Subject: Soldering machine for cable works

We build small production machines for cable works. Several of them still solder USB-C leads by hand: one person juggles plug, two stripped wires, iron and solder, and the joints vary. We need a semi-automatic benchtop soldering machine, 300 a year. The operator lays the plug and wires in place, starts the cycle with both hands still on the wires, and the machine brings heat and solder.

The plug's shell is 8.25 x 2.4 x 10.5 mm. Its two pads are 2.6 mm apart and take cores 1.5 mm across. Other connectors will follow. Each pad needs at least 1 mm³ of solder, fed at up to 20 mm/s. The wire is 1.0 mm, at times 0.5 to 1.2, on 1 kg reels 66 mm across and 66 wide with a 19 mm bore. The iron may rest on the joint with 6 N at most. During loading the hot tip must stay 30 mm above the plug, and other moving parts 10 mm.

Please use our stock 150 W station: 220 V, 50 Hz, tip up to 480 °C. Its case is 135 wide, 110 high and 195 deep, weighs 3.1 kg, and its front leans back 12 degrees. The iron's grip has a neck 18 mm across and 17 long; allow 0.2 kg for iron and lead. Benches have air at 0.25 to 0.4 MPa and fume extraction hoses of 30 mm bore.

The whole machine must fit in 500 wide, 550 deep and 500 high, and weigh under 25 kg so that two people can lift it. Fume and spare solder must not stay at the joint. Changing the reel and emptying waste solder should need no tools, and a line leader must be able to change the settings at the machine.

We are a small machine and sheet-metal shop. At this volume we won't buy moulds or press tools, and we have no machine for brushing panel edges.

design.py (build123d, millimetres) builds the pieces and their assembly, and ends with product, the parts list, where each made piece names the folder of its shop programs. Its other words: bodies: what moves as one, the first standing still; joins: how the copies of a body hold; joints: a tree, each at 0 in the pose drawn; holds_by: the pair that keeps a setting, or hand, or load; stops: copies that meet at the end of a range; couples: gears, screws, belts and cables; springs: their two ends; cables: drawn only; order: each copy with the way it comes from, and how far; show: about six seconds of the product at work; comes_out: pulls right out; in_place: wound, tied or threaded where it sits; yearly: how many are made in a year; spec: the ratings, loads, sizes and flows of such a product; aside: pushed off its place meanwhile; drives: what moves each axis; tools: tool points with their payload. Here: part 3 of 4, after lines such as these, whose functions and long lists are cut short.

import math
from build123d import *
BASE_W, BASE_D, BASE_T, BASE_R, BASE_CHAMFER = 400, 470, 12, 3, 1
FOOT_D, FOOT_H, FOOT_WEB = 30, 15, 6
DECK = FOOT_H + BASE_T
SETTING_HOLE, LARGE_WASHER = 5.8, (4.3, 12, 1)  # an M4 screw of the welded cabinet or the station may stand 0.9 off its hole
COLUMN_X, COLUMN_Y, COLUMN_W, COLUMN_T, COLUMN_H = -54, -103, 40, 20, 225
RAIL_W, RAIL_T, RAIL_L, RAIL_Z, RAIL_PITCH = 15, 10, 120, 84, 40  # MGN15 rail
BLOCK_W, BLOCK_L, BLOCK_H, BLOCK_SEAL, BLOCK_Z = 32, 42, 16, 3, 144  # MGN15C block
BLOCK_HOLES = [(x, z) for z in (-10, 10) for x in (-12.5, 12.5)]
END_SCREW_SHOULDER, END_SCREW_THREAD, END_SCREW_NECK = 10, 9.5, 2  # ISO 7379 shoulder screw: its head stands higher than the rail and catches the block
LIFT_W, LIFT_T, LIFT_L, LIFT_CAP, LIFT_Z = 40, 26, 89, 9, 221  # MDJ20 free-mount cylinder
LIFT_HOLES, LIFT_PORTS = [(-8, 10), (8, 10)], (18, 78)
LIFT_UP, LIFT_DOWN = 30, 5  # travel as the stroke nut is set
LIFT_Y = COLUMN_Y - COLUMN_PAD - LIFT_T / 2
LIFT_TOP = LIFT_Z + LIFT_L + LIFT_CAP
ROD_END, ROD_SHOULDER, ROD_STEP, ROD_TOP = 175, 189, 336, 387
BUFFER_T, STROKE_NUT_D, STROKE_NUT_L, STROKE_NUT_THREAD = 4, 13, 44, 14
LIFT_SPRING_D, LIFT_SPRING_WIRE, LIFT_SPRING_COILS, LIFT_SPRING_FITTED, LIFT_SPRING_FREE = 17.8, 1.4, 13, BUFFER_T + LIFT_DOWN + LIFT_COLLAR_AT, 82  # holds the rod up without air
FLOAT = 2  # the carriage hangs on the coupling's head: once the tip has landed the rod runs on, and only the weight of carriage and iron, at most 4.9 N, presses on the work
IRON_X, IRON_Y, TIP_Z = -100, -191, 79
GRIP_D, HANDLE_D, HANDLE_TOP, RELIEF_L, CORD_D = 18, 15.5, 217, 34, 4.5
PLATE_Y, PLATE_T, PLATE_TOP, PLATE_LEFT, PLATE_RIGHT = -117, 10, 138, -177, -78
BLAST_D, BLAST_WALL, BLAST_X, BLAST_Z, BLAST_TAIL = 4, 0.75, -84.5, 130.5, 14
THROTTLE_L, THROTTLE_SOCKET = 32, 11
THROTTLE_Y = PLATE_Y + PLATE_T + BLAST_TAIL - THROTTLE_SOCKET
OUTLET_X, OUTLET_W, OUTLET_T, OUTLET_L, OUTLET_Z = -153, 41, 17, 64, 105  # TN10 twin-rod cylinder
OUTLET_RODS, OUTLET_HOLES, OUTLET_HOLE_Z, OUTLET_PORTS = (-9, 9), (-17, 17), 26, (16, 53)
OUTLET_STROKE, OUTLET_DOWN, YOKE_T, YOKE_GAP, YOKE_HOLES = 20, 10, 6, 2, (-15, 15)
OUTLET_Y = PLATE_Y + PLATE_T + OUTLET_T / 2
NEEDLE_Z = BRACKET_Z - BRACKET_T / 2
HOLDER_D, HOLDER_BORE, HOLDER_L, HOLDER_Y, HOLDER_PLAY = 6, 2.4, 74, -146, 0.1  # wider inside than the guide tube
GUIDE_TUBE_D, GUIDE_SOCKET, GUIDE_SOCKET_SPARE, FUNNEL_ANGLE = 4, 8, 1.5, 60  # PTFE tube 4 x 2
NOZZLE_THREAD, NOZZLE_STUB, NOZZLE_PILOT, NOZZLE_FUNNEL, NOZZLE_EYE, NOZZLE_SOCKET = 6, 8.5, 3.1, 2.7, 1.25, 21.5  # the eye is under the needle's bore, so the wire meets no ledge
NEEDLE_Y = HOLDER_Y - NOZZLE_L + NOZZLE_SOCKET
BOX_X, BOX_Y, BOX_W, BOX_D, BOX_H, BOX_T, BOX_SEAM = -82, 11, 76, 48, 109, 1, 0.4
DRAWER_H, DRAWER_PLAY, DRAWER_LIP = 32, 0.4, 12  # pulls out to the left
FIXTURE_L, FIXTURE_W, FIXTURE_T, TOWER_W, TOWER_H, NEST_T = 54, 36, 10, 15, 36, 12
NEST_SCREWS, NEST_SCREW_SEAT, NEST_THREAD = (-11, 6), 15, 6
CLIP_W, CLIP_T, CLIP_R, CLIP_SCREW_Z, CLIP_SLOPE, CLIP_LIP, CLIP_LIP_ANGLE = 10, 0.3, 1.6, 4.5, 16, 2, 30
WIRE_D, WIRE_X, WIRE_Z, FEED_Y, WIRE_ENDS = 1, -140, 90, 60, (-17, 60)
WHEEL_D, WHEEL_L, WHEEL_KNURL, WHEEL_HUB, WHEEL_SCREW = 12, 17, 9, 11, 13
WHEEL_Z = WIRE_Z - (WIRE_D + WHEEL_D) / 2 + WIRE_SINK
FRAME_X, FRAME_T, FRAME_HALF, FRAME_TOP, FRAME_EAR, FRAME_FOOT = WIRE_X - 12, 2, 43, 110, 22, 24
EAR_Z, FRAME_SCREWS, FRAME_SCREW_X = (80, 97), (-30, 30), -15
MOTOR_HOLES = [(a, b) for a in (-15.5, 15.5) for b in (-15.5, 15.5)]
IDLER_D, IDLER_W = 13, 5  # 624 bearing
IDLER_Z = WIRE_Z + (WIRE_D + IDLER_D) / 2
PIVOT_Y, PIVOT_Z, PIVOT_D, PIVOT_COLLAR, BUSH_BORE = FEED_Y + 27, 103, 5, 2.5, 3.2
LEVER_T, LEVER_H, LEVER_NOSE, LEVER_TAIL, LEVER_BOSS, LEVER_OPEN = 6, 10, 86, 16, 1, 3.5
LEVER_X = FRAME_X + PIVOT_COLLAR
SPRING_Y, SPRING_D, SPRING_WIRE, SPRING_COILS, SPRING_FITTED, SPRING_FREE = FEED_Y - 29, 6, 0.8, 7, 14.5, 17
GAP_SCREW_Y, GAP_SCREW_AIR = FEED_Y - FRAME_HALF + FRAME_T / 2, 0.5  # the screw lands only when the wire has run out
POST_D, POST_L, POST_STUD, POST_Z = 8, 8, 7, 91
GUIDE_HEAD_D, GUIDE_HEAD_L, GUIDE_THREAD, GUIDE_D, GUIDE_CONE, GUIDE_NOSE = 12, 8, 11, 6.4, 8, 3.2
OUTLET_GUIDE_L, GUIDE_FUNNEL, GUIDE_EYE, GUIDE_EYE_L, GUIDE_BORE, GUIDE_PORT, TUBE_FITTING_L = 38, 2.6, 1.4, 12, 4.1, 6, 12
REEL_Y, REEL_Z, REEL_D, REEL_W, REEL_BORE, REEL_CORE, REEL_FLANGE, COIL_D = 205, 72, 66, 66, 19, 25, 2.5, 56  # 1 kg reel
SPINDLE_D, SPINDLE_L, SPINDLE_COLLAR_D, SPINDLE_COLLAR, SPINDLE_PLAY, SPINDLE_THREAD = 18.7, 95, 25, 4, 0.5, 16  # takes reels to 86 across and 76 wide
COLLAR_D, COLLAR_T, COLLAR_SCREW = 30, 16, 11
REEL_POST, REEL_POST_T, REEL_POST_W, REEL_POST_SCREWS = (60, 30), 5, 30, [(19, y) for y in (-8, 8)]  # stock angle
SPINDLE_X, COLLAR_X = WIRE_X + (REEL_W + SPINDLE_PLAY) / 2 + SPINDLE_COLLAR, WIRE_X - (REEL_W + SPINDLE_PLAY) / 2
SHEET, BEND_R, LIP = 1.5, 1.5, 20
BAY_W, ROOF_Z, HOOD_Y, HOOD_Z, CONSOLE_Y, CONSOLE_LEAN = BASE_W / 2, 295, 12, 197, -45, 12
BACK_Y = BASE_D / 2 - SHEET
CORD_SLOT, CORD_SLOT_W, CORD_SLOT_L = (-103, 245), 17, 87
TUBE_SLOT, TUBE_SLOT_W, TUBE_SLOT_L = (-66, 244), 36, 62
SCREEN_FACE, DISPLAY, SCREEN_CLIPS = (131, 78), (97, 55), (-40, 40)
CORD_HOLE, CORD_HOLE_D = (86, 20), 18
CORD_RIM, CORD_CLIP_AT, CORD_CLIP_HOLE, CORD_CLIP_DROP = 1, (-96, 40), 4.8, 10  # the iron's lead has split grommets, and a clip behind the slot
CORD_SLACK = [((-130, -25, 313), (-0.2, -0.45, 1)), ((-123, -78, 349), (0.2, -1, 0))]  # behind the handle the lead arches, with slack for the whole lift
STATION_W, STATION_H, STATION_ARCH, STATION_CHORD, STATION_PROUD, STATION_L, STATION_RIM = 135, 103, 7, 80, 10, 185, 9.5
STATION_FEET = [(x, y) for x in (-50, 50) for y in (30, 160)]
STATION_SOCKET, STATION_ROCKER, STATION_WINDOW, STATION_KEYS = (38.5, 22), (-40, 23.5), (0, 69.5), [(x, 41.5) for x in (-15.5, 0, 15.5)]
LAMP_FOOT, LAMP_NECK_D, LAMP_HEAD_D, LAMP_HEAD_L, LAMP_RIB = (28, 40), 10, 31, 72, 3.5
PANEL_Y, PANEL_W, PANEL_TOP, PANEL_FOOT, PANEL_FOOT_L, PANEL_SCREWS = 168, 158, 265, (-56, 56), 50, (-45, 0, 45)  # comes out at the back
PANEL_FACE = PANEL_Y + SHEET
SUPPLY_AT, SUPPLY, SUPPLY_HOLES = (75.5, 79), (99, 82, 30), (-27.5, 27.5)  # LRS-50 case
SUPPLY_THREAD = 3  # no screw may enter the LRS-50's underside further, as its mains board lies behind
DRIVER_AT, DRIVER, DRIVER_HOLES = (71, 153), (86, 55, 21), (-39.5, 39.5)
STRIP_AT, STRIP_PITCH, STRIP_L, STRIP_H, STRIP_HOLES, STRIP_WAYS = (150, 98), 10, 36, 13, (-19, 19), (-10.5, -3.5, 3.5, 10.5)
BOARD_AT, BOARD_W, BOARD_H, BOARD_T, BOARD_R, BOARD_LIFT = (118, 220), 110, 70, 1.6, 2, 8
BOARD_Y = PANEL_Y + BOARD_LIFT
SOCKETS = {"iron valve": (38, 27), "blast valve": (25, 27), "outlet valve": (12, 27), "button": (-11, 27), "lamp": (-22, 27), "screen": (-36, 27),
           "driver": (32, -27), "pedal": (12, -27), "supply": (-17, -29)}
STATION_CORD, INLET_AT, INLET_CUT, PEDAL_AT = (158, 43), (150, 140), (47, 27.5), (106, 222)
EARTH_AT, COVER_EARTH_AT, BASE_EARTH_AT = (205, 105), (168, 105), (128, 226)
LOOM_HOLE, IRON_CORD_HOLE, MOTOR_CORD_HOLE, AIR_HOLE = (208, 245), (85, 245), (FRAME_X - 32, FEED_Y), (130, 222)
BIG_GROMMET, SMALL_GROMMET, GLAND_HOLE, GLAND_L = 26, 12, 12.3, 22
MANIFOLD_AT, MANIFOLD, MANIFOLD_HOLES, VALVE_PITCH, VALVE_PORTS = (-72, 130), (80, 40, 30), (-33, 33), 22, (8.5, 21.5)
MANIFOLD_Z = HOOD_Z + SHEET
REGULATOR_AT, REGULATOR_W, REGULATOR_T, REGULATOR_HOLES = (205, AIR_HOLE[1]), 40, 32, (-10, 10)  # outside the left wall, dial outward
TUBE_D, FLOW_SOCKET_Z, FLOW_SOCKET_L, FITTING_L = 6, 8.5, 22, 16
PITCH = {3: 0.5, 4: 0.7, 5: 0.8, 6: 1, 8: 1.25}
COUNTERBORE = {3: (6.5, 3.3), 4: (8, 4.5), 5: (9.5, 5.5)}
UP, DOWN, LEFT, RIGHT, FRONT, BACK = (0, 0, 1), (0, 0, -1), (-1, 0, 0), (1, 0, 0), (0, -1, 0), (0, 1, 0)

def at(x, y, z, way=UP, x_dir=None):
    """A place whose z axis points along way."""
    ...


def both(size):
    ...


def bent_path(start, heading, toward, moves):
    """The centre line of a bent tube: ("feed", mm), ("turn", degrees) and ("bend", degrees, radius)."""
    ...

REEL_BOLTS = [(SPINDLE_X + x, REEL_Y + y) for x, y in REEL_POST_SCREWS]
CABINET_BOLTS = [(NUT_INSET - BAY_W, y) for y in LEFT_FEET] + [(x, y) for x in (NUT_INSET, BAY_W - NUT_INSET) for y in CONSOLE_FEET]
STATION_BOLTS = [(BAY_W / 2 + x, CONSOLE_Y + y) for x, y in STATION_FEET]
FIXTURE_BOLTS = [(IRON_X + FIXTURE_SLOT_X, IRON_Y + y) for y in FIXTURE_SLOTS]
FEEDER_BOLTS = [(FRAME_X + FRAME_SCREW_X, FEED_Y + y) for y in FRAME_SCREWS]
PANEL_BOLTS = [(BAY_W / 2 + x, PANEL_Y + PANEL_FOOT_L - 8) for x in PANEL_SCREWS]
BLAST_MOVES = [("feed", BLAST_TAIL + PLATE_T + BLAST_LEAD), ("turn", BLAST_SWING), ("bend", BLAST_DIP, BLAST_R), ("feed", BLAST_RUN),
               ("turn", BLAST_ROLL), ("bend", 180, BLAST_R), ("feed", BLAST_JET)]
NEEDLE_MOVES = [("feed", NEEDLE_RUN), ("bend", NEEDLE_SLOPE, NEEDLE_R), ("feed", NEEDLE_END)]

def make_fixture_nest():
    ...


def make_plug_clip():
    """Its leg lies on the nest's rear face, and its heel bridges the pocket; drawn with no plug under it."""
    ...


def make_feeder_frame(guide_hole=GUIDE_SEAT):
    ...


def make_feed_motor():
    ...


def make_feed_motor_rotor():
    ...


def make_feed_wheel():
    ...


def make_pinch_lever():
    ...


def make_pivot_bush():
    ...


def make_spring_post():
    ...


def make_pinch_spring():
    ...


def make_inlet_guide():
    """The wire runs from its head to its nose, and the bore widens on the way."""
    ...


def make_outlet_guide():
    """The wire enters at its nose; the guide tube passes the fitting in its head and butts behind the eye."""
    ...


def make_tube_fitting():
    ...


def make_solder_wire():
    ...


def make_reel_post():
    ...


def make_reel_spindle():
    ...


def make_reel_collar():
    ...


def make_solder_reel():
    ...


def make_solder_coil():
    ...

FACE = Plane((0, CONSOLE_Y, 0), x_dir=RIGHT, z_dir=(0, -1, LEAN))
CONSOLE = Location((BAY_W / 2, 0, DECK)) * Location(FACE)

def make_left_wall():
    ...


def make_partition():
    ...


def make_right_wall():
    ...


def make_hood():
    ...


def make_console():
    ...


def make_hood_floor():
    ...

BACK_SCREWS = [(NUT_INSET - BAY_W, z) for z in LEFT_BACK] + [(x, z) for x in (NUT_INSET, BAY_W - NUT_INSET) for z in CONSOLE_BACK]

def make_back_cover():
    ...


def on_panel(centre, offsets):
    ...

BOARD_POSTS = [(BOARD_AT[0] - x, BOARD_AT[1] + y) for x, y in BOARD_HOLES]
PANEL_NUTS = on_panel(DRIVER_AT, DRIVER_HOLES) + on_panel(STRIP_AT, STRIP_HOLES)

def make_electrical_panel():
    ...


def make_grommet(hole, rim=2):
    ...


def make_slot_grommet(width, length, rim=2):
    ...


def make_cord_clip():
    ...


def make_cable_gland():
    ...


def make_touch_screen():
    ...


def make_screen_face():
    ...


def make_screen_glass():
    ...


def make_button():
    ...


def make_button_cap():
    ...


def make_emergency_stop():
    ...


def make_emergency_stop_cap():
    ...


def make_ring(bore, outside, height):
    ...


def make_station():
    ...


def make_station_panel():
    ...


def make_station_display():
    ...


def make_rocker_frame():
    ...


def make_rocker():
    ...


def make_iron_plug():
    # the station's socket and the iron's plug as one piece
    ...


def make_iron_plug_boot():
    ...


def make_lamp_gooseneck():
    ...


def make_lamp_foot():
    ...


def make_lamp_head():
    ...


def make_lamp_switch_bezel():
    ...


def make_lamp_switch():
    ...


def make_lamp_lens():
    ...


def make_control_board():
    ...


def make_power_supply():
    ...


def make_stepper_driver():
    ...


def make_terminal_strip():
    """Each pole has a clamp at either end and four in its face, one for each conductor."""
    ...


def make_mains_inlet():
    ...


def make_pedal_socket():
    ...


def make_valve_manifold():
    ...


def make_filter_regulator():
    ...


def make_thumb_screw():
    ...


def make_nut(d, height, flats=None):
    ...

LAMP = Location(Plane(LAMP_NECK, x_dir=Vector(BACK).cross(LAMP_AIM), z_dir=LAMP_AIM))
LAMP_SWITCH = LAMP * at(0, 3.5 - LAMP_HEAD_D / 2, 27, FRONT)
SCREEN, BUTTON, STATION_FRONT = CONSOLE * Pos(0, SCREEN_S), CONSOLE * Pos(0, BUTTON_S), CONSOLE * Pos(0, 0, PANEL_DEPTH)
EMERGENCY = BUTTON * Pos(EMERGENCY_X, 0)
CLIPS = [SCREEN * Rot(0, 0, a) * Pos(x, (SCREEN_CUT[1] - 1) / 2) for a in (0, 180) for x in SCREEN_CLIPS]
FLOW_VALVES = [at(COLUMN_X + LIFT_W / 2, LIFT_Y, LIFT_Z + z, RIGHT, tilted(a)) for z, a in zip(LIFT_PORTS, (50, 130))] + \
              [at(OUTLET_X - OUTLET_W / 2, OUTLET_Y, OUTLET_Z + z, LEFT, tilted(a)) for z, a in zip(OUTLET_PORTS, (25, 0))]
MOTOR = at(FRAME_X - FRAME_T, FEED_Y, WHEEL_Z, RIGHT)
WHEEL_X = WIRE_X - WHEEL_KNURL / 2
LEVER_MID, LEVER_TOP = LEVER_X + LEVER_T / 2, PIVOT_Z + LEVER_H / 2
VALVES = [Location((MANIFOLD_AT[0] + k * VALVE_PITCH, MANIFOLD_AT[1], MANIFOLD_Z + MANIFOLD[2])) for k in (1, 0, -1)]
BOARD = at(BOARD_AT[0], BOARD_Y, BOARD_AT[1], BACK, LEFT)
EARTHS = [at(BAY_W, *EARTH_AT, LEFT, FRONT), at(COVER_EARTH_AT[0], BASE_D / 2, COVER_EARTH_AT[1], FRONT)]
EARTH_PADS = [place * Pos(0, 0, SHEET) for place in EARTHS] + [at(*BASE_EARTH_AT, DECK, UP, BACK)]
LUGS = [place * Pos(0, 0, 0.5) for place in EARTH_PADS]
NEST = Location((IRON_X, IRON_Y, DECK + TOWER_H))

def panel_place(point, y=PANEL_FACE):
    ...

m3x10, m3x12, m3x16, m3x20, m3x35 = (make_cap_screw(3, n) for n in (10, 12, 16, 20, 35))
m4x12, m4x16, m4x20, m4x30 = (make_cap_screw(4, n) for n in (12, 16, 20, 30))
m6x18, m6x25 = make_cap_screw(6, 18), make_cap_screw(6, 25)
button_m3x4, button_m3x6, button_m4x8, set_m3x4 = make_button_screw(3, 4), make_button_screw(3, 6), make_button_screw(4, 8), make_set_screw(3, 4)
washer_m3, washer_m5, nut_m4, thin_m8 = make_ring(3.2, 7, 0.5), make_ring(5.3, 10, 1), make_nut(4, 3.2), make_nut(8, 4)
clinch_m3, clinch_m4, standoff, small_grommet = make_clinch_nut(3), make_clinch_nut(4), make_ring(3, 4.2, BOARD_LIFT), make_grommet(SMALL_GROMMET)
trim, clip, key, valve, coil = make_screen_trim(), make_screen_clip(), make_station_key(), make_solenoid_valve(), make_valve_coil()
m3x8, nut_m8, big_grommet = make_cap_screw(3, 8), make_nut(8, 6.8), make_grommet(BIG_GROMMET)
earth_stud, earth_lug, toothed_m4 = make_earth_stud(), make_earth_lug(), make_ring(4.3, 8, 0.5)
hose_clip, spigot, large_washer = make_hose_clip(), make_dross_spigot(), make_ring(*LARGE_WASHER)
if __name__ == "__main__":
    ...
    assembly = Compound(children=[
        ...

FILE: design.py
        NEST * make_fixture_nest(),  # Fixture nest-1
        NEST * make_plug_clip(),  # Plug clip-1
        NEST * at(0, FIXTURE_W / 2 + CLIP_T, CLIP_SCREW_Z, BACK) * button_m3x6,  # Plug clip screw-1
        *[NEST * at(0, y, -NEST_SCREW_SEAT, DOWN) * m3x20 for y in NEST_SCREWS],  # Nest screw
        *[Location((*p, DECK + FIXTURE_T - COUNTERBORE[4][1])) * m4x16 for p in FIXTURE_BOLTS],  # Fixture screw
        Location((FRAME_X, FEED_Y, DECK)) * make_feeder_frame(),  # Feeder frame-1
        *[Location((*p, DECK + FRAME_T)) * m4x12 for p in FEEDER_BOLTS],  # Feeder screw
        *[Location((*p, DECK + SHEET)) * m4x12 for p in PANEL_BOLTS],  # Deck screw
        MOTOR * make_feed_motor(),  # Feed motor-1
        MOTOR * make_feed_motor_rotor(),  # Feed motor rotor-1
        *[MOTOR * Pos(*p, FRAME_T) * button_m3x6 for p in MOTOR_HOLES],  # Motor screw
        at(WHEEL_X, FEED_Y, WHEEL_Z, RIGHT) * make_feed_wheel(),  # Feed wheel-1
        Location((WHEEL_X + WHEEL_SCREW, FEED_Y, WHEEL_Z + 2 + 4)) * set_m3x4,  # Wheel set screw, thread lock-1
        at(FRAME_X - FRAME_T, PIVOT_Y, PIVOT_Z, LEFT) * clinch_m3,  # Pivot nut-1
        at(FRAME_X, PIVOT_Y, PIVOT_Z, RIGHT) * make_pivot_bush(),  # Pivot bush-1
        at(LEVER_X + LEVER_T + 0.2, PIVOT_Y, PIVOT_Z, RIGHT) * washer_m3,  # Feeder washer-1
        at(LEVER_X + LEVER_T + 0.7, PIVOT_Y, PIVOT_Z, RIGHT) * m3x16,  # Pivot screw-1
        Location((LEVER_X, PIVOT_Y, PIVOT_Z)) * make_pinch_lever(),  # Pinch lever-1
        at(WIRE_X - IDLER_W / 2, FEED_Y, IDLER_Z, RIGHT) * make_ring(4, 6.9, IDLER_W),  # Idler inner ring-1
        at(WIRE_X - IDLER_W / 2, FEED_Y, IDLER_Z, RIGHT) * make_ring(7, IDLER_D, IDLER_W),  # Idler outer ring-1
        at(WIRE_X + IDLER_W / 2, FEED_Y, IDLER_Z, RIGHT) * m4x12,  # Idler screw-1
        Location((LEVER_MID, GAP_SCREW_Y, EAR_Z[1] + GAP_SCREW_AIR + 16)) * m3x16,  # Gap screw-1
        Location((LEVER_MID, GAP_SCREW_Y, LEVER_TOP)) * make_nut(3, 2.4),  # Gap lock nut-1
        at(FRAME_X, SPRING_Y, POST_Z, RIGHT) * make_spring_post(),  # Spring post-1
        at(FRAME_X - FRAME_T, SPRING_Y, POST_Z, LEFT) * nut_m4,  # Post nut-1
        Location((LEVER_MID, SPRING_Y, LEVER_TOP)) * make_pinch_spring(),  # Pinch spring-1
        Location((LEVER_MID, SPRING_Y, LEVER_TOP + SPRING_FITTED)) * washer_m3,  # Feeder washer-2
        Location((LEVER_MID, SPRING_Y, LEVER_TOP + SPRING_FITTED + 0.5)) * m3x35,  # Pressure screw, thread lock-1
        at(WIRE_X, FEED_Y + FRAME_HALF, WIRE_Z, FRONT) * make_inlet_guide(),  # Inlet guide-1
        at(WIRE_X, FEED_Y - FRAME_HALF, WIRE_Z, BACK) * make_outlet_guide(),  # Outlet guide-1
        at(WIRE_X, FEED_Y - FRAME_HALF - GUIDE_HEAD_L, WIRE_Z, FRONT) * make_tube_fitting(),  # Guide tube fitting-1
        *[at(WIRE_X, FEED_Y + side * (FRAME_HALF - FRAME_T), WIRE_Z, (0, -side, 0)) * nut_m8 for side in (1, -1)],  # Guide nut
        Location((WIRE_X, FEED_Y, WIRE_Z)) * make_solder_wire(),  # Solder wire-1
        Location((SPINDLE_X, REEL_Y, DECK)) * make_reel_post(),  # Reel post-1
        *[Location((*p, DECK + REEL_POST_T)) * m4x16 for p in REEL_BOLTS],  # Reel post screw
        at(SPINDLE_X, REEL_Y, REEL_Z, LEFT) * make_reel_spindle(),  # Reel spindle-1
        at(SPINDLE_X + REEL_POST_T, REEL_Y, REEL_Z, RIGHT) * m6x18,  # Spindle screw-1
        at(WIRE_X, REEL_Y, REEL_Z, RIGHT) * make_solder_reel(),  # Solder reel-1
        at(WIRE_X, REEL_Y, REEL_Z, RIGHT) * make_solder_coil(),  # Solder coil-1
        at(COLLAR_X, REEL_Y, REEL_Z, LEFT, FRONT) * make_reel_collar(),  # Reel collar-1
        Location((COLLAR_X - COLLAR_SCREW, REEL_Y, REEL_Z + SPINDLE_D / 2 + 10)) * make_thumb_screw(),  # Collar thumb screw-1
        Location((-BAY_W, 0, DECK)) * make_left_wall(),  # Left wall-1
        Location((0, 0, DECK)) * make_partition(),  # Partition-1
        Location((BAY_W, 0, DECK)) * make_right_wall(),  # Right wall-1
        Location((0, 0, HOOD_Z)) * make_hood_floor(),  # Hood floor-1
        Location((-BAY_W / 2, 0, DECK)) * make_hood(),  # Hood-1
        Location((BAY_W / 2, 0, DECK)) * make_console(),  # Console-1
        *[Location((*p, DECK + SHEET)) * clinch_m4 for p in CABINET_BOLTS],  # Foot lip nut
        *[at(x, BACK_Y - SHEET, z, FRONT) * clinch_m4 for x, z in BACK_SCREWS],  # Back lip nut
        *[at(*p, FOOT_H, DOWN) * large_washer for p in CABINET_BOLTS + STATION_BOLTS],  # Large washer
        *[at(*p, FOOT_H - LARGE_WASHER[2], DOWN) * m4x20 for p in CABINET_BOLTS],  # Cabinet screw
        Location((0, BACK_Y, DECK)) * make_back_cover(),  # Back cover-1
        *[at(x, BASE_D / 2, z, BACK) * button_m4x8 for x, z in BACK_SCREWS],  # Cover screw
        *[at(0, *p, RIGHT) * big_grommet for p in (LOOM_HOLE, IRON_CORD_HOLE)],  # Loom grommet
        *[place * small_grommet for place in (at(*MOTOR_CORD_HOLE, HOOD_Z), at(-BAY_W, *AIR_HOLE, RIGHT))],  # Grommet
        panel_place(STATION_CORD) * make_cable_gland(),  # Cord gland-1
        panel_place(STATION_CORD, PANEL_Y - 4) * make_nut(12, 4, 17),  # Gland nut-1
        panel_place(TUBE_SLOT, HOOD_Y) * make_slot_grommet(TUBE_SLOT_W, TUBE_SLOT_L),  # Slot grommet-1
        panel_place(CORD_SLOT, HOOD_Y) * make_slot_grommet(CORD_SLOT_W, CORD_SLOT_L, CORD_RIM),  # Lead slot grommet-1
        CONSOLE * Pos(*CORD_HOLE, -SHEET) * make_grommet(CORD_HOLE_D, CORD_RIM),  # Lead grommet-1
        Location((*CORD_CLIP_AT, ROOF_Z - SHEET)) * make_cord_clip(),  # Lead clip-1
        SCREEN * make_touch_screen(),  # Touch screen-1
        SCREEN * make_screen_face(),  # Screen face-1
        SCREEN * make_screen_glass(),  # Screen glass-1
        *[SCREEN * Pos(0, y) * trim for y in both(SCREEN_FACE[1] - 8.5)],  # Screen trim
        *[place * clip for place in CLIPS],  # Screen clip
        *[place * at(0, 4.5, -SHEET - 20, DOWN) * m4x20 for place in CLIPS],  # Clip screw
        BUTTON * make_button(),  # Stop and start button-1
        BUTTON * make_button_cap(),  # Button cap-1
        EMERGENCY * make_emergency_stop(),  # Emergency stop-1
        EMERGENCY * make_emergency_stop_cap(),  # Emergency stop cap-1
        *[place * Pos(0, 0, -SHEET - 6) * make_ring(22, 28, 6) for place in (BUTTON, EMERGENCY)],  # Button ring nut
        Location((BAY_W / 2, 0, DECK)) * make_station(),  # Soldering station-1
        CONSOLE * make_station_panel(),  # Station panel-1
        STATION_FRONT * Pos(*STATION_WINDOW) * make_station_display(),  # Station display-1
        *[STATION_FRONT * Pos(*p) * key for p in STATION_KEYS],  # Station key
        STATION_FRONT * Pos(*STATION_ROCKER) * make_rocker_frame(),  # Station switch frame-1
        STATION_FRONT * Pos(*STATION_ROCKER) * make_rocker(),  # Station rocker-1
        STATION_FRONT * Pos(*STATION_SOCKET) * make_iron_plug(),  # Station plug-1
        STATION_FRONT * Pos(*STATION_SOCKET) * make_iron_plug_boot(),  # Station plug boot-1
        *[at(*p, FOOT_H - LARGE_WASHER[2], DOWN) * m4x20 for p in STATION_BOLTS],  # Station screw
        Location((*LAMP_FOOT, ROOF_Z)) * make_lamp_foot(),  # Lamp foot-1
        Location((*LAMP_FOOT, ROOF_Z)) * make_lamp_gooseneck(),  # Lamp gooseneck-1
        LAMP * make_lamp_head(),  # Lamp head-1
        LAMP * make_lamp_lens(),  # Lamp lens-1
        LAMP_SWITCH * make_lamp_switch_bezel(),  # Lamp switch bezel-1
        LAMP_SWITCH * make_lamp_switch(),  # Lamp switch-1
        at(*LAMP_FOOT, ROOF_Z - SHEET, DOWN) * make_ring(8.4, 15, 0.8),  # Lamp washer-1
        at(*LAMP_FOOT, ROOF_Z - SHEET - 0.8, DOWN) * thin_m8,  # Lamp nut-1
        Location((BAY_W / 2, PANEL_Y, DECK)) * make_electrical_panel(),  # Electrical panel-1
        *[at(x, PANEL_Y, z, FRONT) * clinch_m3 for x, z in PANEL_NUTS],  # Panel nut
        *[panel_place(p, PANEL_Y) * standoff for p in BOARD_POSTS],  # Standoff
        BOARD * make_control_board(),  # Control board-1
        *[panel_place(p, BOARD_Y + BOARD_T) * button_m3x6 for p in BOARD_POSTS],  # Board screw
        panel_place(SUPPLY_AT) * make_power_supply(),  # Power supply-1
        *[at(x, PANEL_Y, z, FRONT) * button_m3x4 for x, z in on_panel(SUPPLY_AT, SUPPLY_HOLES)],  # Supply screw
        panel_place(DRIVER_AT) * make_stepper_driver(),  # Stepper driver-1
        panel_place(STRIP_AT) * make_terminal_strip(),  # Terminal strip-1
        *[panel_place(p, PANEL_FACE + 3) * m3x8 for p in PANEL_NUTS],  # Panel screw
        panel_place(INLET_AT, BASE_D / 2) * make_mains_inlet(),  # Mains inlet-1
        panel_place(PEDAL_AT, BASE_D / 2) * make_pedal_socket(),  # Pedal socket-1
        panel_place(PEDAL_AT, BACK_Y - 3) * make_nut(12, 3, 15),  # Pedal socket nut-1
        *[place * earth_stud for place in EARTHS],  # Earth stud
        *[place * earth_lug for place in LUGS],  # Earth lug
        *[place * toothed_m4 for place in EARTH_PADS],  # Toothed washer
        *[place * Pos(0, 0, 0.8) * nut_m4 for place in LUGS[:2]],  # Earth nut
        LUGS[2] * Pos(0, 0, 0.8) * m4x12,  # Earth screw-1
        Location((*MANIFOLD_AT, MANIFOLD_Z)) * make_valve_manifold(),  # Valve manifold-1
        *[place * valve for place in VALVES],  # Solenoid valve
        *[place * coil for place in VALVES],  # Valve coil
        *[at(MANIFOLD_AT[0] + x, MANIFOLD_AT[1], HOOD_Z, DOWN) * button_m4x8 for x in MANIFOLD_HOLES],  # Manifold screw
        Location((-BAY_W - REGULATOR_T / 2, *REGULATOR_AT)) * make_filter_regulator(),  # Filter regulator-1
        *[at(SHEET - BAY_W, REGULATOR_AT[0] + y, REGULATOR_AT[1], RIGHT) * button_m4x8 for y in REGULATOR_HOLES],  # Regulator screw
    ])

# ======== The product

def made(folder, material, finish, **more):
    return {"folder": folder, "material": material, "finish": finish, **more}


def bought(name, finish=None, grams=None, **more):
    return {"bought": name, **({"finish": finish} if finish else {}), **({"grams": grams} if grams else {}), **more}


def threads(points, way, d, depth, male=False, pitch=None):
    return [{"male": male, "d": d, "pitch": pitch or PITCH[d], "from": list(p), "to": list(Vector(p) + Vector(way) * depth)} for p in points]


def copies(name, *numbers):
    return [f"{name}-{n}" for n in (numbers if len(numbers) > 1 else range(1, numbers[0] + 1))]


def one(*names):
    return [f"{name}-1" for name in names]


def put(names, way, travel):
    return {"put": names, "from": list(way), "travel": travel}


def group(name, first, *steps):
    return {"group": name, "steps": [{"put": first}, *steps]}


def cable(d, finish, corners):
    """A run through corners, each rounded to five diameters or as far as its legs allow."""
    points = [Vector(p) for p in corners]
    legs = [b - a for a, b in zip(points, points[1:])]
    through = [(points[0], legs[0])]
    for k, (before, after) in enumerate(zip(legs, legs[1:])):
        room = min(before.length * (0.95 if k == 0 else 0.49), after.length * (0.95 if k == len(legs) - 2 else 0.49))
        setback = min(room, 5 * d * math.tan(math.radians(before.get_angle(after)) / 2) + d)
        through += [(points[k + 1] - before.normalized() * setback, before), (points[k + 1] + after.normalized() * setback, after)]
    through.append((points[-1], legs[-1]))
    return looped(d, finish, through)


def looped(d, finish, through, ends=()):
    """A run through points, each with its direction; ends names the moving bodies that carry the last points."""
    bodies = ["frame"] * (len(through) - len(ends)) + list(ends)
    return {"d": d, "finish": finish, "through": [[body, [round(v, 2) for v in Vector(p)], [round(v, 3) for v in Vector(way).normalized()]] for body, (p, way) in zip(bodies, through)]}


def point(place, *local):
    return (place * Pos(*local)).position

def air_tube(start, route, valve, port):
    end = (MANIFOLD_AT[0] + valve * VALVE_PITCH, MANIFOLD_AT[1] - MANIFOLD[1] / 2 - FITTING_L, MANIFOLD_Z + VALVE_PORTS[port])
    return looped(TUBE_D, ORANGE, [start, *route, (end, BACK)])


def flow_port(k):
    return point(FLOW_VALVES[k], FLOW_SOCKET_L, 0, FLOW_SOCKET_Z), FLOW_VALVES[k].x_axis.direction


def board_lead(socket, rise, *corners, d=3, finish="black rubber"):
    x, y, z = point(BOARD, *SOCKETS[socket], BOARD_T + 7)
    return cable(d, finish, [(x, y, z), (x, rise, z), *[(x if p[0] is None else p[0], *tuple(p)[1:]) for p in map(tuple, corners)]])


ALU, BRASS, STAINLESS, DC01, GALVANISED = "aluminium 6061-T6", "brass C360", "stainless steel 304", "steel DC01", "galvanised steel DX51D"
ALU_SECTION, STAINLESS_BAR, SPRING_STRIP = "aluminium 6063-T6", "stainless steel 303", "stainless spring steel 301"
WHITE, SILVER, ORANGE = "#dcdde3 paint", "aluminium", "#f0502a plastic"
LIFT, RAIL = "MDJ20x40 adjustable-stroke air cylinder, 20 mm bore, 0.4 MPa", "MGN15 profile rail 120 with MGN15C block"
TWIN, FLOW = "TN10x20 twin-rod air cylinder, two 10 mm bores, 0.4 MPa", "flow control valve, M5 elbow, 6 mm tube"
IRON_UNIT = "high-frequency soldering iron 40 V 150 W with thermocouple"
STATION = "205 high-frequency soldering station 220 V 150 W with fuse and thermal cut-out"
HMI, PUSH = "4.3 inch touch screen 24 V 3 W, RS-232", "latching push button 22 mm, 24 V 3 A"
E_STOP = "emergency stop button 22 mm, turn to release, positive-opening contact, 24 V 3 A"
LAMP_UNIT, STEPPER = "gooseneck LED work lamp 24 V 3 W with switch", "NEMA 17 stepper motor 42 x 40, 1.8 degree, 1.5 A, 0.4 N m"
VALVE_UNIT, REEL = "valve manifold with three 5/2 solenoid valves 24 V 2.5 W, fittings and silencers", "reel of 1.0 mm solder wire"
NORMAL, ROW_Z, AIR_Z = tuple(FACE.z_dir), BOARD_AT[1] + SOCKETS["lamp"][1], MANIFOLD_Z + VALVE_PORTS[1]
NEEDLE_PATH = bent_path((IRON_X, NEEDLE_Y, NEEDLE_Z), FRONT, DOWN, NEEDLE_MOVES)
BLAST_PATH = bent_path((BLAST_X, PLATE_Y + PLATE_T + BLAST_TAIL, BLAST_Z), FRONT, DOWN, BLAST_MOVES)
SUPPLY_END, STRIP_Y, COIL_Y, OVER_PANEL = SUPPLY_AT[0] + SUPPLY[0] / 2, PANEL_FACE + 6, MANIFOLD_AT[1] + 57, PANEL_TOP + 15
CORES = list(zip((STRIP_AT[0] - STRIP_PITCH, STRIP_AT[0], STRIP_AT[0] + STRIP_PITCH), (71, 65, 59), ("#6b3f23 plastic", "#2255cc plastic", "#7fb22e plastic")))
EARTH_X, EARTH_GREEN, CLAMP_Y, CLAMP_Z = CORES[2][0], CORES[2][2], PANEL_FACE + STRIP_H - 2, [STRIP_AT[1] + z for z in STRIP_WAYS]
SHEATH_END, REGULATOR_X, CORD_CLIP_Z = PANEL_FACE + GLAND_L + 3, -BAY_W - REGULATOR_T / 2, ROOF_Z - SHEET - CORD_CLIP_DROP
FEED, RETRACT = 52, 24  # degrees of the wheel: 3 mm of wire a cycle, 1.2 mm3 on each of the two pads
IRON_PARTS = one("Iron tip", "Iron heater", "Iron sleeve", "Iron ring nut", "Iron grip", "Iron handle", "Iron strain relief")
FLOW_PARTS = [[f"{name}-{k}" for name in ("Flow valve stem", "Flow valve", "Flow valve collar")] for k in range(1, 5)]

product = {
    "name": "Semi-automatic benchtop soldering machine",
    "yearly": 300,
    "pieces": {
        "Base": made("base", ALU, "#d2d2da paint"),
        "Column": made("column", ALU, SILVER),
        "Carriage plate": made("carriage_plate", ALU, SILVER),
        "Coupling": made("coupling", "free-cutting steel 11SMnPb30", "nickel"),
        "Lift collar": made("lift_collar", ALU, SILVER),
        "Lift spring": made("lift_spring", STAINLESS, "stainless steel"),
        "Arm seat": made("arm_seat", ALU, SILVER),
        "Iron arm": made("iron_arm", ALU, SILVER),
        "Clamp cap": made("clamp_cap", ALU, SILVER),
        "Head plate": made("head_plate", ALU, SILVER),
        "Fume pipe": made("fume_pipe", STAINLESS, "stainless steel"),
        "Dross box": made("dross_box", STAINLESS, "stainless steel"),
        "Dross baffle": made("dross_baffle", STAINLESS, "stainless steel"),
        "Dross spigot": made("dross_spigot", STAINLESS, "stainless steel"),
        "Dross drawer": made("dross_drawer", STAINLESS, "stainless steel"),
        "Blast pipe": made("blast_pipe", "brass C260", "brass"),
        "Needle bracket": made("needle_bracket", ALU, SILVER),
        "Needle holder": made("needle_holder", BRASS, "brass", threads=threads([(0, 0, 0)], UP, 4, NOZZLE_THREAD + 0.7)),
        "Needle nozzle": made("needle_nozzle", STAINLESS_BAR, "stainless steel", threads=threads([(0, 0, -NOZZLE_THREAD)], UP, 4, NOZZLE_THREAD - 1.5, True)),
        "Solder needle": made("solder_needle", STAINLESS, "stainless steel"),
        "Fixture foot": made("fixture_foot", ALU, SILVER),
        "Fixture nest": made("fixture_nest", ALU, SILVER),
        "Plug clip": made("plug_clip", SPRING_STRIP, "stainless steel", flexible=True),
        "Feeder frame": made("feeder_frame", DC01, "nickel"),
        "Feed wheel": made("feed_wheel", "case-hardening steel 16MnCr5", "blackened steel"),
        "Pinch lever": made("pinch_lever", ALU, SILVER),
        "Pivot bush": made("pivot_bush", BRASS, "brass"),
        "Spring post": made("spring_post", BRASS, "brass"),
        "Pinch spring": made("pinch_spring", STAINLESS, "stainless steel"),
        "Inlet guide": made("inlet_guide", "acetal (POM)", "white plastic"),
        "Outlet guide": made("outlet_guide", BRASS, "brass"),
        "Reel post": made("reel_post", ALU_SECTION, SILVER),
        "Reel spindle": made("reel_spindle", ALU, SILVER),
        "Reel collar": made("reel_collar", ALU, SILVER),
        "Left wall": made("left_wall", DC01, WHITE),
        "Partition": made("partition", DC01, WHITE),
        "Right wall": made("right_wall", DC01, WHITE),
        "Hood floor": made("hood_floor", DC01, WHITE),
        "Hood": made("hood", DC01, WHITE),
        "Console": made("console", DC01, WHITE),
        "Back cover": made("back_cover", DC01, WHITE),
        "Electrical panel": made("electrical_panel", GALVANISED, "zinc steel"),
        "Control board": made("control_board", "FR4", "green plastic"),
        "Foot": bought("rubber machine foot 30 x 15 with steel washer", "black rubber", 12, material="rubber"),
        "Rail": bought(RAIL, "#5c5a60 steel", 127),
        "Rail block": bought(RAIL, "steel", 55, threads=threads([(x, -BLOCK_H, z) for x, z in BLOCK_HOLES], BACK, 3, 4.5)),
        "Block seal": bought(RAIL, "#a02030 plastic", 2),
        "Rail end screw": bought("socket shoulder screw 6 x 10, M5, ISO 7379", "nickel", 6, threads=threads([(0, 0, -END_SCREW_NECK)], DOWN, 5, END_SCREW_THREAD - END_SCREW_NECK, True)),
        "Lift cylinder": bought(LIFT, "#cfcbd6 paint", 175, threads=threads([(LIFT_W / 2, 0, z) for z in LIFT_PORTS], LEFT, 5, 5)),
        "Lift cylinder cap": bought(LIFT, SILVER, 28),
        "Lift rod": bought(LIFT, "steel", 85, threads=threads([(0, 0, 0)], UP, 6, ROD_SHOULDER - ROD_END, True) + threads([(0, 0, ROD_TOP - ROD_END)], DOWN, 6, ROD_TOP - ROD_STEP, True)),
        "Stroke nut": bought("stroke nut M6 for an MDJ20", "nickel", 25, threads=threads([(0, 0, STROKE_NUT_L)], DOWN, 6, STROKE_NUT_THREAD)),
        "Stop washer": bought("urethane buffer washer 13 x 8.4 x 4", "#c4c4c0 plastic", 0.4, material="TPU"),
        "Flow valve stem": bought(FLOW, "nickel", 6, threads=threads([(0, 0, 0)], DOWN, 5, 3.5, True)),
        "Flow valve": bought(FLOW, "black plastic", 3),
        "Flow valve collar": bought(FLOW, "#2a2f9a plastic", 0.4),
        "Iron tip": bought(IRON_UNIT, "steel", 8, material="copper"),
        "Iron heater": bought(IRON_UNIT, "stainless steel", 14, material="stainless steel 304"),
        "Iron sleeve": bought(IRON_UNIT, "#8a7f5e steel", 12, material="stainless steel 304"),
        "Iron ring nut": bought(IRON_UNIT, "black plastic", 3, material="bakelite"),
        "Iron grip": bought(IRON_UNIT, "black plastic", 16, material="bakelite"),
        "Iron handle": bought(IRON_UNIT, "#2a3348 plastic", 22),
        "Iron strain relief": bought(IRON_UNIT, "black rubber", 5),
        "Fume hose": bought("silicone hose 30 x 34", "#8a8d90 plastic", 9, material="silicone"),
        "Hose clip": bought("worm-drive hose clip 25 to 40", "stainless steel", 14),
        "Blast throttle": bought("in-line push-in flow control valve, 6 to 4 mm", "black plastic", 8),
        "Guide tube fitting": bought("push-in fitting M6 for 4 mm tube, bored through", "nickel", 4, threads=threads([(0, 0, 0)], DOWN, 6, 4.5, True)),
        "Collar thumb screw": bought("knurled thumb screw M4x10, DIN 653", "nickel", 6, threads=threads([(0, 0, 0)], DOWN, 4, 10, True)),
        "Outlet cylinder": bought(TWIN, SILVER, 85, threads=threads([(-OUTLET_W / 2, 0, z) for z in OUTLET_PORTS], RIGHT, 5, 4.5)),
        "Outlet rods": bought(TWIN, "steel", 45, threads=threads([(x, 0, -YOKE_GAP) for x in YOKE_HOLES], DOWN, 3, YOKE_T)),
        "Feed motor": bought(STEPPER, "black paint", 220, threads=threads([(*p, 0) for p in MOTOR_HOLES], DOWN, 3, 5)),
        "Feed motor rotor": bought(STEPPER, "steel", 65),
        "Idler inner ring": bought("BEARING 624"),
        "Idler outer ring": bought("BEARING 624"),
        "Solder wire": bought("solder wire 1.0 mm", "tin", 0.6),
        "Solder reel": bought(REEL, "#c8283c plastic", 35),
        "Solder coil": bought(REEL, "tin", 750),
        "Loom grommet": bought("rubber grommet for a 26 hole", "black rubber", 2, material="rubber"),
        "Grommet": bought("rubber grommet for a 12 hole", "black rubber", 0.6, material="rubber"),
        "Slot grommet": bought("oval rubber grommet for a 36 x 62 slot", "black rubber", 3, material="rubber"),
        "Lead slot grommet": bought("rubber edge grommet for a 17 x 87 slot", "black rubber", 2, material="rubber"),
        "Lead grommet": bought("split rubber grommet for an 18 hole", "black rubber", 0.6, material="rubber"),
        "Lead clip": bought("push-mount cable clip for a 4.8 hole", "white plastic", 0.7, material="PA6"),
        "Cord gland": bought("GLAND M12"),
        "Gland nut": bought("gland lock nut M12 x 1.5", "black plastic", 1, threads=threads([(0, 0, 0)], UP, 12, 4, pitch=1.5)),
        "Large washer": bought("large washer M4, ISO 7093", "zinc steel", 0.8),
        "Touch screen": bought(HMI, "black plastic", 150),
        "Screen face": bought(HMI, "#4a4d58 plastic", 6),
        "Screen glass": bought(HMI, "#6c707c plastic", 30),
        "Screen trim": bought(HMI, "#b9babd plastic", 2),
        "Screen clip": bought("panel clip of the touch screen", "zinc steel", 4, threads=threads([(0, 4.5, -SHEET - 9)], DOWN, 4, 6)),
        "Stop and start button": bought(PUSH, "chrome", 40, threads=threads([(0, 0, 0)], DOWN, 22, 22, True, 1)),
        "Button cap": bought(PUSH, "#0c8f63 plastic", 3),
        "Button ring nut": bought("ring nut M22 x 1", "black plastic", 3, threads=threads([(0, 0, 0)], UP, 22, 6, pitch=1)),
        "Emergency stop": bought(E_STOP, "#f2c21a plastic", 45, threads=threads([(0, 0, 0)], DOWN, 22, 22, True, 1)),
        "Emergency stop cap": bought(E_STOP, "#d0201c plastic", 10),
        "Soldering station": bought(STATION, "#33353f plastic", 3100, threads=threads([(x, CONSOLE_Y + y, 0) for x, y in STATION_FEET], UP, 4, 10)),
        "Station panel": bought(STATION, "#9a9d9a plastic", 20),
        "Station display": bought(STATION, "#2c0a10 plastic", 2),
        "Station key": bought(STATION, "#1e2a30 plastic", 1),
        "Station switch frame": bought(STATION, "black plastic", 3),
        "Station rocker": bought(STATION, "#d8281e plastic", 1),
        "Station plug": bought(STATION, "chrome", 22),
        "Station plug boot": bought(STATION, "black rubber", 2),
        "Lamp foot": bought(LAMP_UNIT, "chrome", 12, threads=threads([(0, 0, 0)], DOWN, 8, 12, True)),
        "Lamp gooseneck": bought(LAMP_UNIT, "chrome", 130),
        "Lamp head": bought(LAMP_UNIT, SILVER, 55),
        "Lamp lens": bought(LAMP_UNIT, "clear", 3),
        "Lamp switch bezel": bought(LAMP_UNIT, "black plastic", 2),
        "Lamp switch": bought(LAMP_UNIT, "#d0201c plastic", 1),
        "Lamp washer": bought("toothed lock washer M8", "zinc steel", 0.6),
        "Power supply": bought("enclosed power supply LRS-50-24, 220 V to 24 V 2.2 A", SILVER, 230, threads=threads([(x, 0, 0) for x in SUPPLY_HOLES], UP, 3, SUPPLY_THREAD)),
        "Stepper driver": bought("microstepping driver 24 V 2.2 A", "black paint", 100),
        "Terminal strip": bought("shrouded terminal block, 3 poles of 6 clamps, 250 V 10 A", "#e8e2cf plastic", 35),
        "Mains inlet": bought("IEC 60320 C14 snap-in mains inlet with switch and 3 A fuse, 250 V", "black plastic", 25),
        "Pedal socket": bought("GX12 panel socket, 2 poles", "nickel", 8, threads=threads([(0, 0, 0)], DOWN, 12, 14, True, 0.75)),
        "Pedal socket nut": bought("panel nut M12 x 0.75", "nickel", 2, threads=threads([(0, 0, 0)], UP, 12, 3, pitch=0.75)),
        "Earth lug": bought("crimp ring terminal M4", "tin", 1),
        "Toothed washer": bought("toothed lock washer M4", "zinc steel", 0.1),
        "Valve manifold": bought(VALVE_UNIT, SILVER, 230, threads=threads([(x, 0, 0) for x in MANIFOLD_HOLES], UP, 4, 10)),
        "Solenoid valve": bought(VALVE_UNIT, SILVER, 70),
        "Valve coil": bought(VALVE_UNIT, "black plastic", 50),
        "Filter regulator": bought("air filter regulator with gauge, 0.05 to 0.9 MPa, 8 mm inlet", "dark grey paint", 220, threads=threads([(REGULATOR_T / 2, y, 0) for y in REGULATOR_HOLES], LEFT, 4, 9)),
        "Clamp screw": bought("ISO4762 M5x20", "blackened steel"),
        **{name: bought(standard, "nickel") for standard, names in {
            "ISO4762 M3x8": ["Panel screw"], "ISO4762 M3x10": ["Carriage screw"], "ISO4762 M3x12": ["Rail screw", "Bracket screw"], "ISO4762 M3x16": ["Pivot screw", "Gap screw"],
            "ISO4762 M3x20": ["Outlet cylinder screw", "Nest screw"], "ISO4762 M3x35": ["Pressure screw, thread lock"], "ISO4762 M4x12": ["Deck screw", "Feeder screw", "Box screw", "Idler screw", "Earth screw"],
            "ISO4762 M4x16": ["Fixture screw", "Reel post screw"], "ISO4762 M4x20": ["Cabinet screw", "Station screw", "Clip screw"], "ISO4762 M4x30": ["Seat screw"],
            "ISO4762 M5x20": ["Post screw"], "ISO4762 M5x30": ["Arm screw", "Lift cylinder screw"],
            "ISO4762 M6x18": ["Foot screw", "Spindle screw"], "ISO4762 M6x25": ["Column screw"],
            "ISO7380 M3x4": ["Supply screw"], "ISO7380 M3x6": ["Motor screw", "Board screw", "Plug clip screw"], "ISO7380 M4x8": ["Cover screw", "Manifold screw", "Regulator screw"],
            "ISO4026 M3x4": ["Set screw", "Wheel set screw, thread lock", "Lift collar screw, thread lock"], "ISO4026 M4x8": ["Fume pipe set screw"], "ISO4017 M8x55": ["Stop bolt"],
            "ISO4032 M3": ["Gap lock nut"], "ISO4032 M4": ["Post nut", "Earth nut"], "ISO4032 M6": ["Rod lock nut"], "ISO4032 M8": ["Guide nut"],
            "ISO4035 M8": ["Stop lock nut", "Lamp nut"],
            "ISO7089 M3": ["Feeder washer"], "ISO7089 M5": ["Arm washer"], "ISO2338 4x16": ["Dowel"],
            "CLINCH M3": ["Pivot nut", "Panel nut"], "CLINCH M4": ["Foot lip nut", "Back lip nut"], "STANDOFF M3x8": ["Standoff"], "STUD M4x10": ["Earth stud"],
        }.items() for name in names},
    },
    "bodies": {
        "frame": [],
        "rod": one("Lift rod", "Stroke nut", "Coupling", "Lift collar", "Lift collar screw, thread lock") + copies("Rod lock nut", 2),
        "carriage": one("Rail block", "Carriage plate", "Arm seat", "Iron arm", "Clamp cap") + IRON_PARTS + copies("Block seal", 2) + copies("Carriage screw", 4)
                    + copies("Seat screw", 2) + copies("Arm washer", 2) + copies("Arm screw", 2) + copies("Clamp screw", 2),
        "outlet": one("Outlet rods", "Needle bracket", "Needle holder", "Needle nozzle", "Solder needle") + copies("Bracket screw", 2) + ["Set screw-2"],
        "feed wheel": one("Feed motor rotor", "Feed wheel", "Wheel set screw, thread lock"),
        "lever": one("Pinch lever", "Idler inner ring", "Idler screw", "Gap screw", "Gap lock nut"),
        "idler": one("Idler outer ring"),
        "wire": one("Solder wire"),
        "reel": one("Solder reel", "Solder coil"),
        "drawer": one("Dross drawer"),
    },
    "joins": [
        *[[name, "Base-1", "press"] for name in copies("Dowel", 4)],  # m6 in H7, tapped in and captive in blind holes
        ["Iron grip-1", "Clamp cap-1", "clamp"], ["Iron grip-1", "Iron arm-1", "clamp"],
        *[[name, "Fume hose-1", "clamp"] for name in copies("Hose clip", 2)],
        *[["Fume hose-1", name, "press"] for name in one("Fume pipe", "Dross spigot")],  # push fits that the clips squeeze
        ["Dross spigot-1", "Dross box-1", "weld"], ["Dross spigot-2", "Dross baffle-1", "weld"], ["Dross baffle-1", "Dross box-1", "weld"],  # TIG
        ["Blast throttle-1", "Blast pipe-1", "press"],  # held by its collet and O-ring
        ["Solder needle-1", "Needle nozzle-1", "solder"],  # silver solder, by torch
        # self-clinching nuts, studs and standoffs: the sheet flows into their undercut
        ["Pivot nut-1", "Feeder frame-1", "press"], ["Earth stud-1", "Right wall-1", "press"], ["Earth stud-2", "Back cover-1", "press"],
        *[[f"Foot lip nut-{n + 1}", wall, "press"] for n, wall in enumerate(2 * ["Left wall-1"] + 2 * ["Partition-1"] + 2 * ["Right wall-1"])],
        *[[f"Back lip nut-{n + 1}", wall, "press"] for n, wall in enumerate(2 * ["Left wall-1"] + 3 * ["Partition-1"] + 3 * ["Right wall-1"])],
        *[[name, "Electrical panel-1", "press"] for name in copies("Panel nut", 4) + copies("Standoff", 6)],
        # spot welds on the floor's lips, TIG stitches inside the corners
        *[[a, b, "weld"] for a, b in (one("Hood floor", "Left wall"), one("Hood floor", "Partition"), one("Hood", "Left wall"), one("Hood", "Partition"), one("Console", "Partition"), one("Console", "Right wall"))],
        ["Loom grommet-1", "Partition-1", "snap"], ["Loom grommet-2", "Partition-1", "snap"], ["Grommet-1", "Hood floor-1", "snap"], ["Grommet-2", "Left wall-1", "snap"],
        *[[name, "Hood-1", "snap"] for name in one("Slot grommet", "Lead slot grommet", "Lead clip")], ["Lead grommet-1", "Console-1", "snap"], ["Mains inlet-1", "Back cover-1", "snap"],
    ],
    # The stroke nut, stop bolt, arm, needle, fixture, gap screw and gooseneck are set by hand, and drawn fixed as set
    "joints": [
        # of the cylinders' 40 and 20 strokes, what the stroke nut and the stop bolt leave for this fixture
        {"name": "iron lift", "type": "slide", "on": "frame", "moves": "rod", "at": [COLUMN_X, LIFT_Y, LIFT_Z], "axis": UP, "range": [-LIFT_DOWN, LIFT_UP]},
        {"name": "outlet lift", "type": "slide", "on": "frame", "moves": "outlet", "at": [OUTLET_X, OUTLET_Y, OUTLET_Z], "axis": UP, "range": [-OUTLET_DOWN, 0]},
        {"name": "iron float", "type": "slide", "on": "rod", "moves": "carriage", "at": [COLUMN_X, COLUMN_Y - RAIL_T / 2, BLOCK_Z], "axis": UP, "range": [0, FLOAT], "holds_by": "load"},
        {"name": "solder feed", "type": "hinge", "on": "frame", "moves": "feed wheel", "at": [WIRE_X, FEED_Y, WHEEL_Z], "axis": RIGHT},
        {"name": "wire", "type": "slide", "on": "frame", "moves": "wire", "at": [WIRE_X, FEED_Y, WIRE_Z], "axis": FRONT, "range": [-10, 50], "comes_out": True},
        {"name": "release", "type": "hinge", "on": "frame", "moves": "lever", "at": [LEVER_MID, PIVOT_Y, PIVOT_Z], "axis": LEFT, "range": [0, LEVER_OPEN]},
        {"name": "idler", "type": "hinge", "on": "lever", "moves": "idler", "at": [WIRE_X, FEED_Y, IDLER_Z], "axis": LEFT},
        {"name": "reel", "type": "hinge", "on": "frame", "moves": "reel", "at": [WIRE_X, REEL_Y, REEL_Z], "axis": RIGHT},
        {"name": "dross drawer", "type": "slide", "on": "frame", "moves": "drawer", "at": [BOX_X, BOX_Y - BOX_D / 2, DECK + DRAWER_H / 2], "axis": LEFT, "range": [0, BOX_W], "comes_out": True},
    ],
    "stops": [
        {"joint": "iron lift", "at": -LIFT_DOWN, "between": one("Stroke nut", "Stop washer")},
        {"joint": "iron lift", "at": LIFT_UP, "between": one("Lift rod", "Lift cylinder cap")},
        *[{"joint": "iron float", "at": end, "between": one("Carriage plate", "Coupling")} for end in (0, FLOAT)],
        {"joint": "outlet lift", "at": -OUTLET_DOWN, "between": one("Needle bracket", "Stop bolt")},
        {"joint": "outlet lift", "at": 0, "between": one("Outlet rods", "Outlet cylinder")},
        {"joint": "release", "at": 0, "between": one("Idler outer ring", "Solder wire")},
        {"joint": "release", "at": LEVER_OPEN, "between": one("Pinch lever", "Feeder frame")},
        {"joint": "dross drawer", "at": 0, "between": one("Dross drawer", "Dross box")},
    ],
    "couples": [
        {"follows": "wire", "drive": "solder feed", "between": one("Solder wire", "Feed wheel"), "friction": True},
        {"follows": "idler", "drive": "wire", "between": one("Idler outer ring", "Solder wire"), "friction": True},
    ],
    "springs": [
        {"copy": "Pinch spring-1", "from": ["lever", [LEVER_MID, SPRING_Y, LEVER_TOP]], "to": ["frame", [LEVER_MID, SPRING_Y, LEVER_TOP + SPRING_FITTED]]},
        {"copy": "Lift spring-1", "from": ["frame", [COLUMN_X, LIFT_Y, LIFT_TOP]], "to": ["rod", [COLUMN_X, LIFT_Y, LIFT_TOP + LIFT_SPRING_FITTED]]},
    ],
    "drives": [
        # the cylinders' catalogue forces at 0.4 MPa; at 0.25 they are five eighths of these
        {"joint": "iron lift", "by": one("Lift cylinder", "Lift rod"), "rated": 105, "peak": 105, "speed": 100},
        {"joint": "outlet lift", "by": one("Outlet cylinder", "Outlet rods"), "rated": 40, "peak": 62, "speed": 100},
        {"joint": "solder feed", "by": one("Feed motor", "Feed motor rotor"), "rated": 0.3, "peak": 0.4, "speed": 210},
    ],
    "tools": [{"on": "Iron tip-1", "at": [IRON_X, IRON_Y, TIP_Z], "payload_kg": 0.2}],
    # Mains, 220 V 0.9 A at most: fused and switched inlet, terminal block, then the station and the 24 V supply; earth from the block to the right wall, the back cover
    # and the base, one conductor in each clamp. A gland in the panel anchors the station's cord.
    # 24 V, 1.2 A of the supply's 2.2 to the control board: screen 0.13 A and lamp 0.13 A directly; the green button and the emergency stop, in series, switch the rail of the
    # three valves (0.1 A each, a MOSFET and diode each) and of the stepper driver (0.6 A), so the feed stops and both cylinders lift; the station has its own switch.
    # 5 V, 0.1 A from the board's regulator: controller, RS-232 to the screen, step, direction and enable to the driver. The pedal has an opto input.
    # Board plugs, all keyed JST: lamp PH 2-way, button VH 2-way, pedal XH 3-way, screen XH 4-way, driver XH 6-way; only the three valves, with one pin-out, share XH 2-way.
    # Stepper: 1.5 A a phase from the driver by a four-core lead. Iron: 40 V at 400 kHz, thermocouple and earth from the station by a five-core lead.
    # Air, 0.25 to 0.4 MPa: filter regulator, manifold, then two tubes to each cylinder and one through its own throttle to the blast pipe.
    # Each valve's lower port is open at rest and lifts its cylinder; the blast takes an upper port, whose lower one is plugged.
    # The shop's extractor goes on the dross box's rear spigot. Its duct, the mains cord, the air hose and the pedal come from the back, and aren't drawn.
    # Leads with several cores are drawn as one, and the solder beyond the feeder only where it leaves the needle
    "cables": [
        air_tube(flow_port(0), [((-40, -62, 258), (-0.4, 1, 0)), ((-56, HOOD_Y, 248), (0, 1, -0.3))], 1, 0),
        air_tube(flow_port(1), [((-40, -62, 273), (-0.4, 1, -0.2)), ((-56, HOOD_Y, 260), (0, 1, -0.3))], 1, 1),
        air_tube(flow_port(2), [((-179, -85, 166), (0.15, 0.1, 1)), ((-159, -78, 198), (1, 0.4, 0.9)), ((-112, -45, 225), (1, 0.8, 0.35)), ((-76, HOOD_Y, 236), (0.1, 1, 0))], -1, 0),
        air_tube(flow_port(3), [((-166, -95, 205), (1, 0.3, 0.8)), ((-110, -55, 234), (1, 1, 0.4)), ((-76, HOOD_Y, 247), (0.1, 1, 0))], -1, 1),
        air_tube(((BLAST_X, THROTTLE_Y + THROTTLE_L, BLAST_Z), BACK), [((-72, -47, 160), (0.1, 0.2, 1)), ((-66, -30, 205), (0, 0.5, 1)), ((-66, HOOD_Y, 226), BACK)], 0, 1),
        looped(TUBE_D, ORANGE, [((REGULATOR_X, REGULATOR_AT[0] - REGULATOR_W / 2 - FITTING_L, AIR_HOLE[1]), FRONT), ((REGULATOR_X - 4, AIR_HOLE[0] + 20, AIR_HOLE[1]), FRONT),
                                ((-BAY_W, *AIR_HOLE), RIGHT), ((MANIFOLD_AT[0] - MANIFOLD[0] / 2 - FITTING_L, MANIFOLD_AT[1], AIR_Z), RIGHT)]),
        looped(GUIDE_TUBE_D, "white plastic", [*[((WIRE_X, FEED_Y - FRAME_HALF + y, WIRE_Z), FRONT) for y in (OUTLET_GUIDE_L - GUIDE_EYE_L, -GUIDE_HEAD_L - TUBE_FITTING_L)],
                                               ((-119, -45, NEEDLE_Z - 5), (1.7, -1, 0)), *[((IRON_X, HOLDER_Y + HOLDER_L - depth, NEEDLE_Z), FRONT) for depth in (0, GUIDE_SOCKET - 1)]], 2 * ["outlet"]),
        looped(WIRE_D, "tin", [((WIRE_X, REEL_Y, REEL_Z + (COIL_D + WIRE_D) / 2), FRONT), ((WIRE_X, FEED_Y + WIRE_ENDS[1], WIRE_Z), FRONT)], ["wire"]),
        looped(WIRE_D, "tin", [(NEEDLE_PATH @ 0.9, NEEDLE_PATH % 1), (NEEDLE_PATH @ 1 + (NEEDLE_PATH % 1) * 4.5, NEEDLE_PATH % 1)], 2 * ["outlet"]),
        looped(CORD_D, "black rubber", [(point(STATION_FRONT, *STATION_SOCKET, 44), NORMAL), ((162, -118, 49), (1, 0, -0.4)), ((186, -90, 43), BACK), ((186, -40, 46.5), BACK), ((186, 55, 46.5), BACK),
                                        ((186, IRON_CORD_HOLE[0], 76), UP), ((186, IRON_CORD_HOLE[0], 215), UP), ((156, *IRON_CORD_HOLE), LEFT), ((0, *IRON_CORD_HOLE), LEFT), ((-66, 80, 272), (-1, -0.3, 0.4)),
                                        *[((CORD_CLIP_AT[0], CORD_CLIP_AT[1] + y, CORD_CLIP_Z), FRONT) for y in (5, -4)],
                                        ((CORD_SLOT[0] - 2, HOOD_Y, 283), (-0.45, -1, 0.05)), *CORD_SLACK, ((-102, -175, 346), (0.2, -1, 0)),
                                        ((IRON_X, IRON_Y, TIP_Z + HANDLE_TOP + RELIEF_L), DOWN)], 2 * ["carriage"]),
        # the leads to the back cover have slack for it to stand 70 off
        *[cable(2.5, colour, [(x, BASE_D / 2 - 30, INLET_AT[1]), (x, 194, INLET_AT[1]), (x + 5, 194, 178), (x + 5, STRIP_Y, 178), (x, STRIP_Y, 135), (x, STRIP_Y, STRIP_AT[1] + STRIP_L / 2 - 2)]) for x, z, colour in CORES],
        *[cable(2.5, colour, [(x, STRIP_Y, STRIP_AT[1] - STRIP_L / 2 + 2), (x, STRIP_Y, z), (SUPPLY_END, STRIP_Y, z)]) for x, z, colour in CORES],
        cable(2.5, EARTH_GREEN, [(EARTH_X, CLAMP_Y, CLAMP_Z[3]), (EARTH_X, 196, CLAMP_Z[3]), (178, EARTH_AT[0], CLAMP_Z[3]), (178, EARTH_AT[0], 45), (BAY_W - SHEET - 2.5, EARTH_AT[0], 45), point(LUGS[0], 0, -16, 2)]),
        cable(2.5, EARTH_GREEN, [(EARTH_X, CLAMP_Y, CLAMP_Z[2]), (EARTH_X, 212, CLAMP_Z[2]), (COVER_EARTH_AT[0], 212, 38), (COVER_EARTH_AT[0], BACK_Y - 2.5, 38), point(LUGS[1], 0, -16, 2)]),
        cable(2.5, EARTH_GREEN, [(EARTH_X, CLAMP_Y, CLAMP_Z[1]), (EARTH_X, 198, CLAMP_Z[1]), (155, BASE_EARTH_AT[1], CLAMP_Z[1]), (155, BASE_EARTH_AT[1], DECK + 2.5), point(LUGS[2], 0, -16, 2)]),
        cable(6, "black rubber", [(STATION_CORD[0], CONSOLE_Y + STATION_L, STATION_CORD[1]), (STATION_CORD[0], SHEATH_END, STATION_CORD[1])]),
        *[cable(2.5, colour, [(STATION_CORD[0] + side, SHEATH_END, STATION_CORD[1]), (STATION_CORD[0] + side, 204, STATION_CORD[1]), (x, 204, CLAMP_Z[0]), (x, CLAMP_Y, CLAMP_Z[0])])
          for (x, z, colour), side in zip(CORES, (-2.5, 0, 2.5))],
        *[cable(2, colour, [(SUPPLY_END, BOARD_Y + 5, z), (BOARD_AT[0] - x, BOARD_Y + 5, z), point(BOARD, x, SOCKETS["supply"][1] - 4.6, 5)])
          for x, z, colour in zip([SOCKETS["supply"][0] + side for side in both(5.08)], (114, 118), ("#c0281e plastic", "black plastic"))],
        *[board_lead(socket, y, (place.position.X, y, ROW_Z), (place.position.X, COIL_Y, ROW_Z)) for socket, y, place in zip(("iron valve", "blast valve", "outlet valve"), (203, 208, 213), VALVES)],
        board_lead("lamp", 203, (None, 203, OVER_PANEL), (None, 135, OVER_PANEL), (LAMP_FOOT[0], 80, 262), (*LAMP_FOOT, 262), (*LAMP_FOOT, ROOF_Z - 12)),
        board_lead("button", 203, (None, 203, OVER_PANEL - 6), (None, 130, OVER_PANEL - 6), (BAY_W / 2, 130, 150), point(BUTTON, 0, 0, -75), point(BUTTON, 0, 0, -48)),
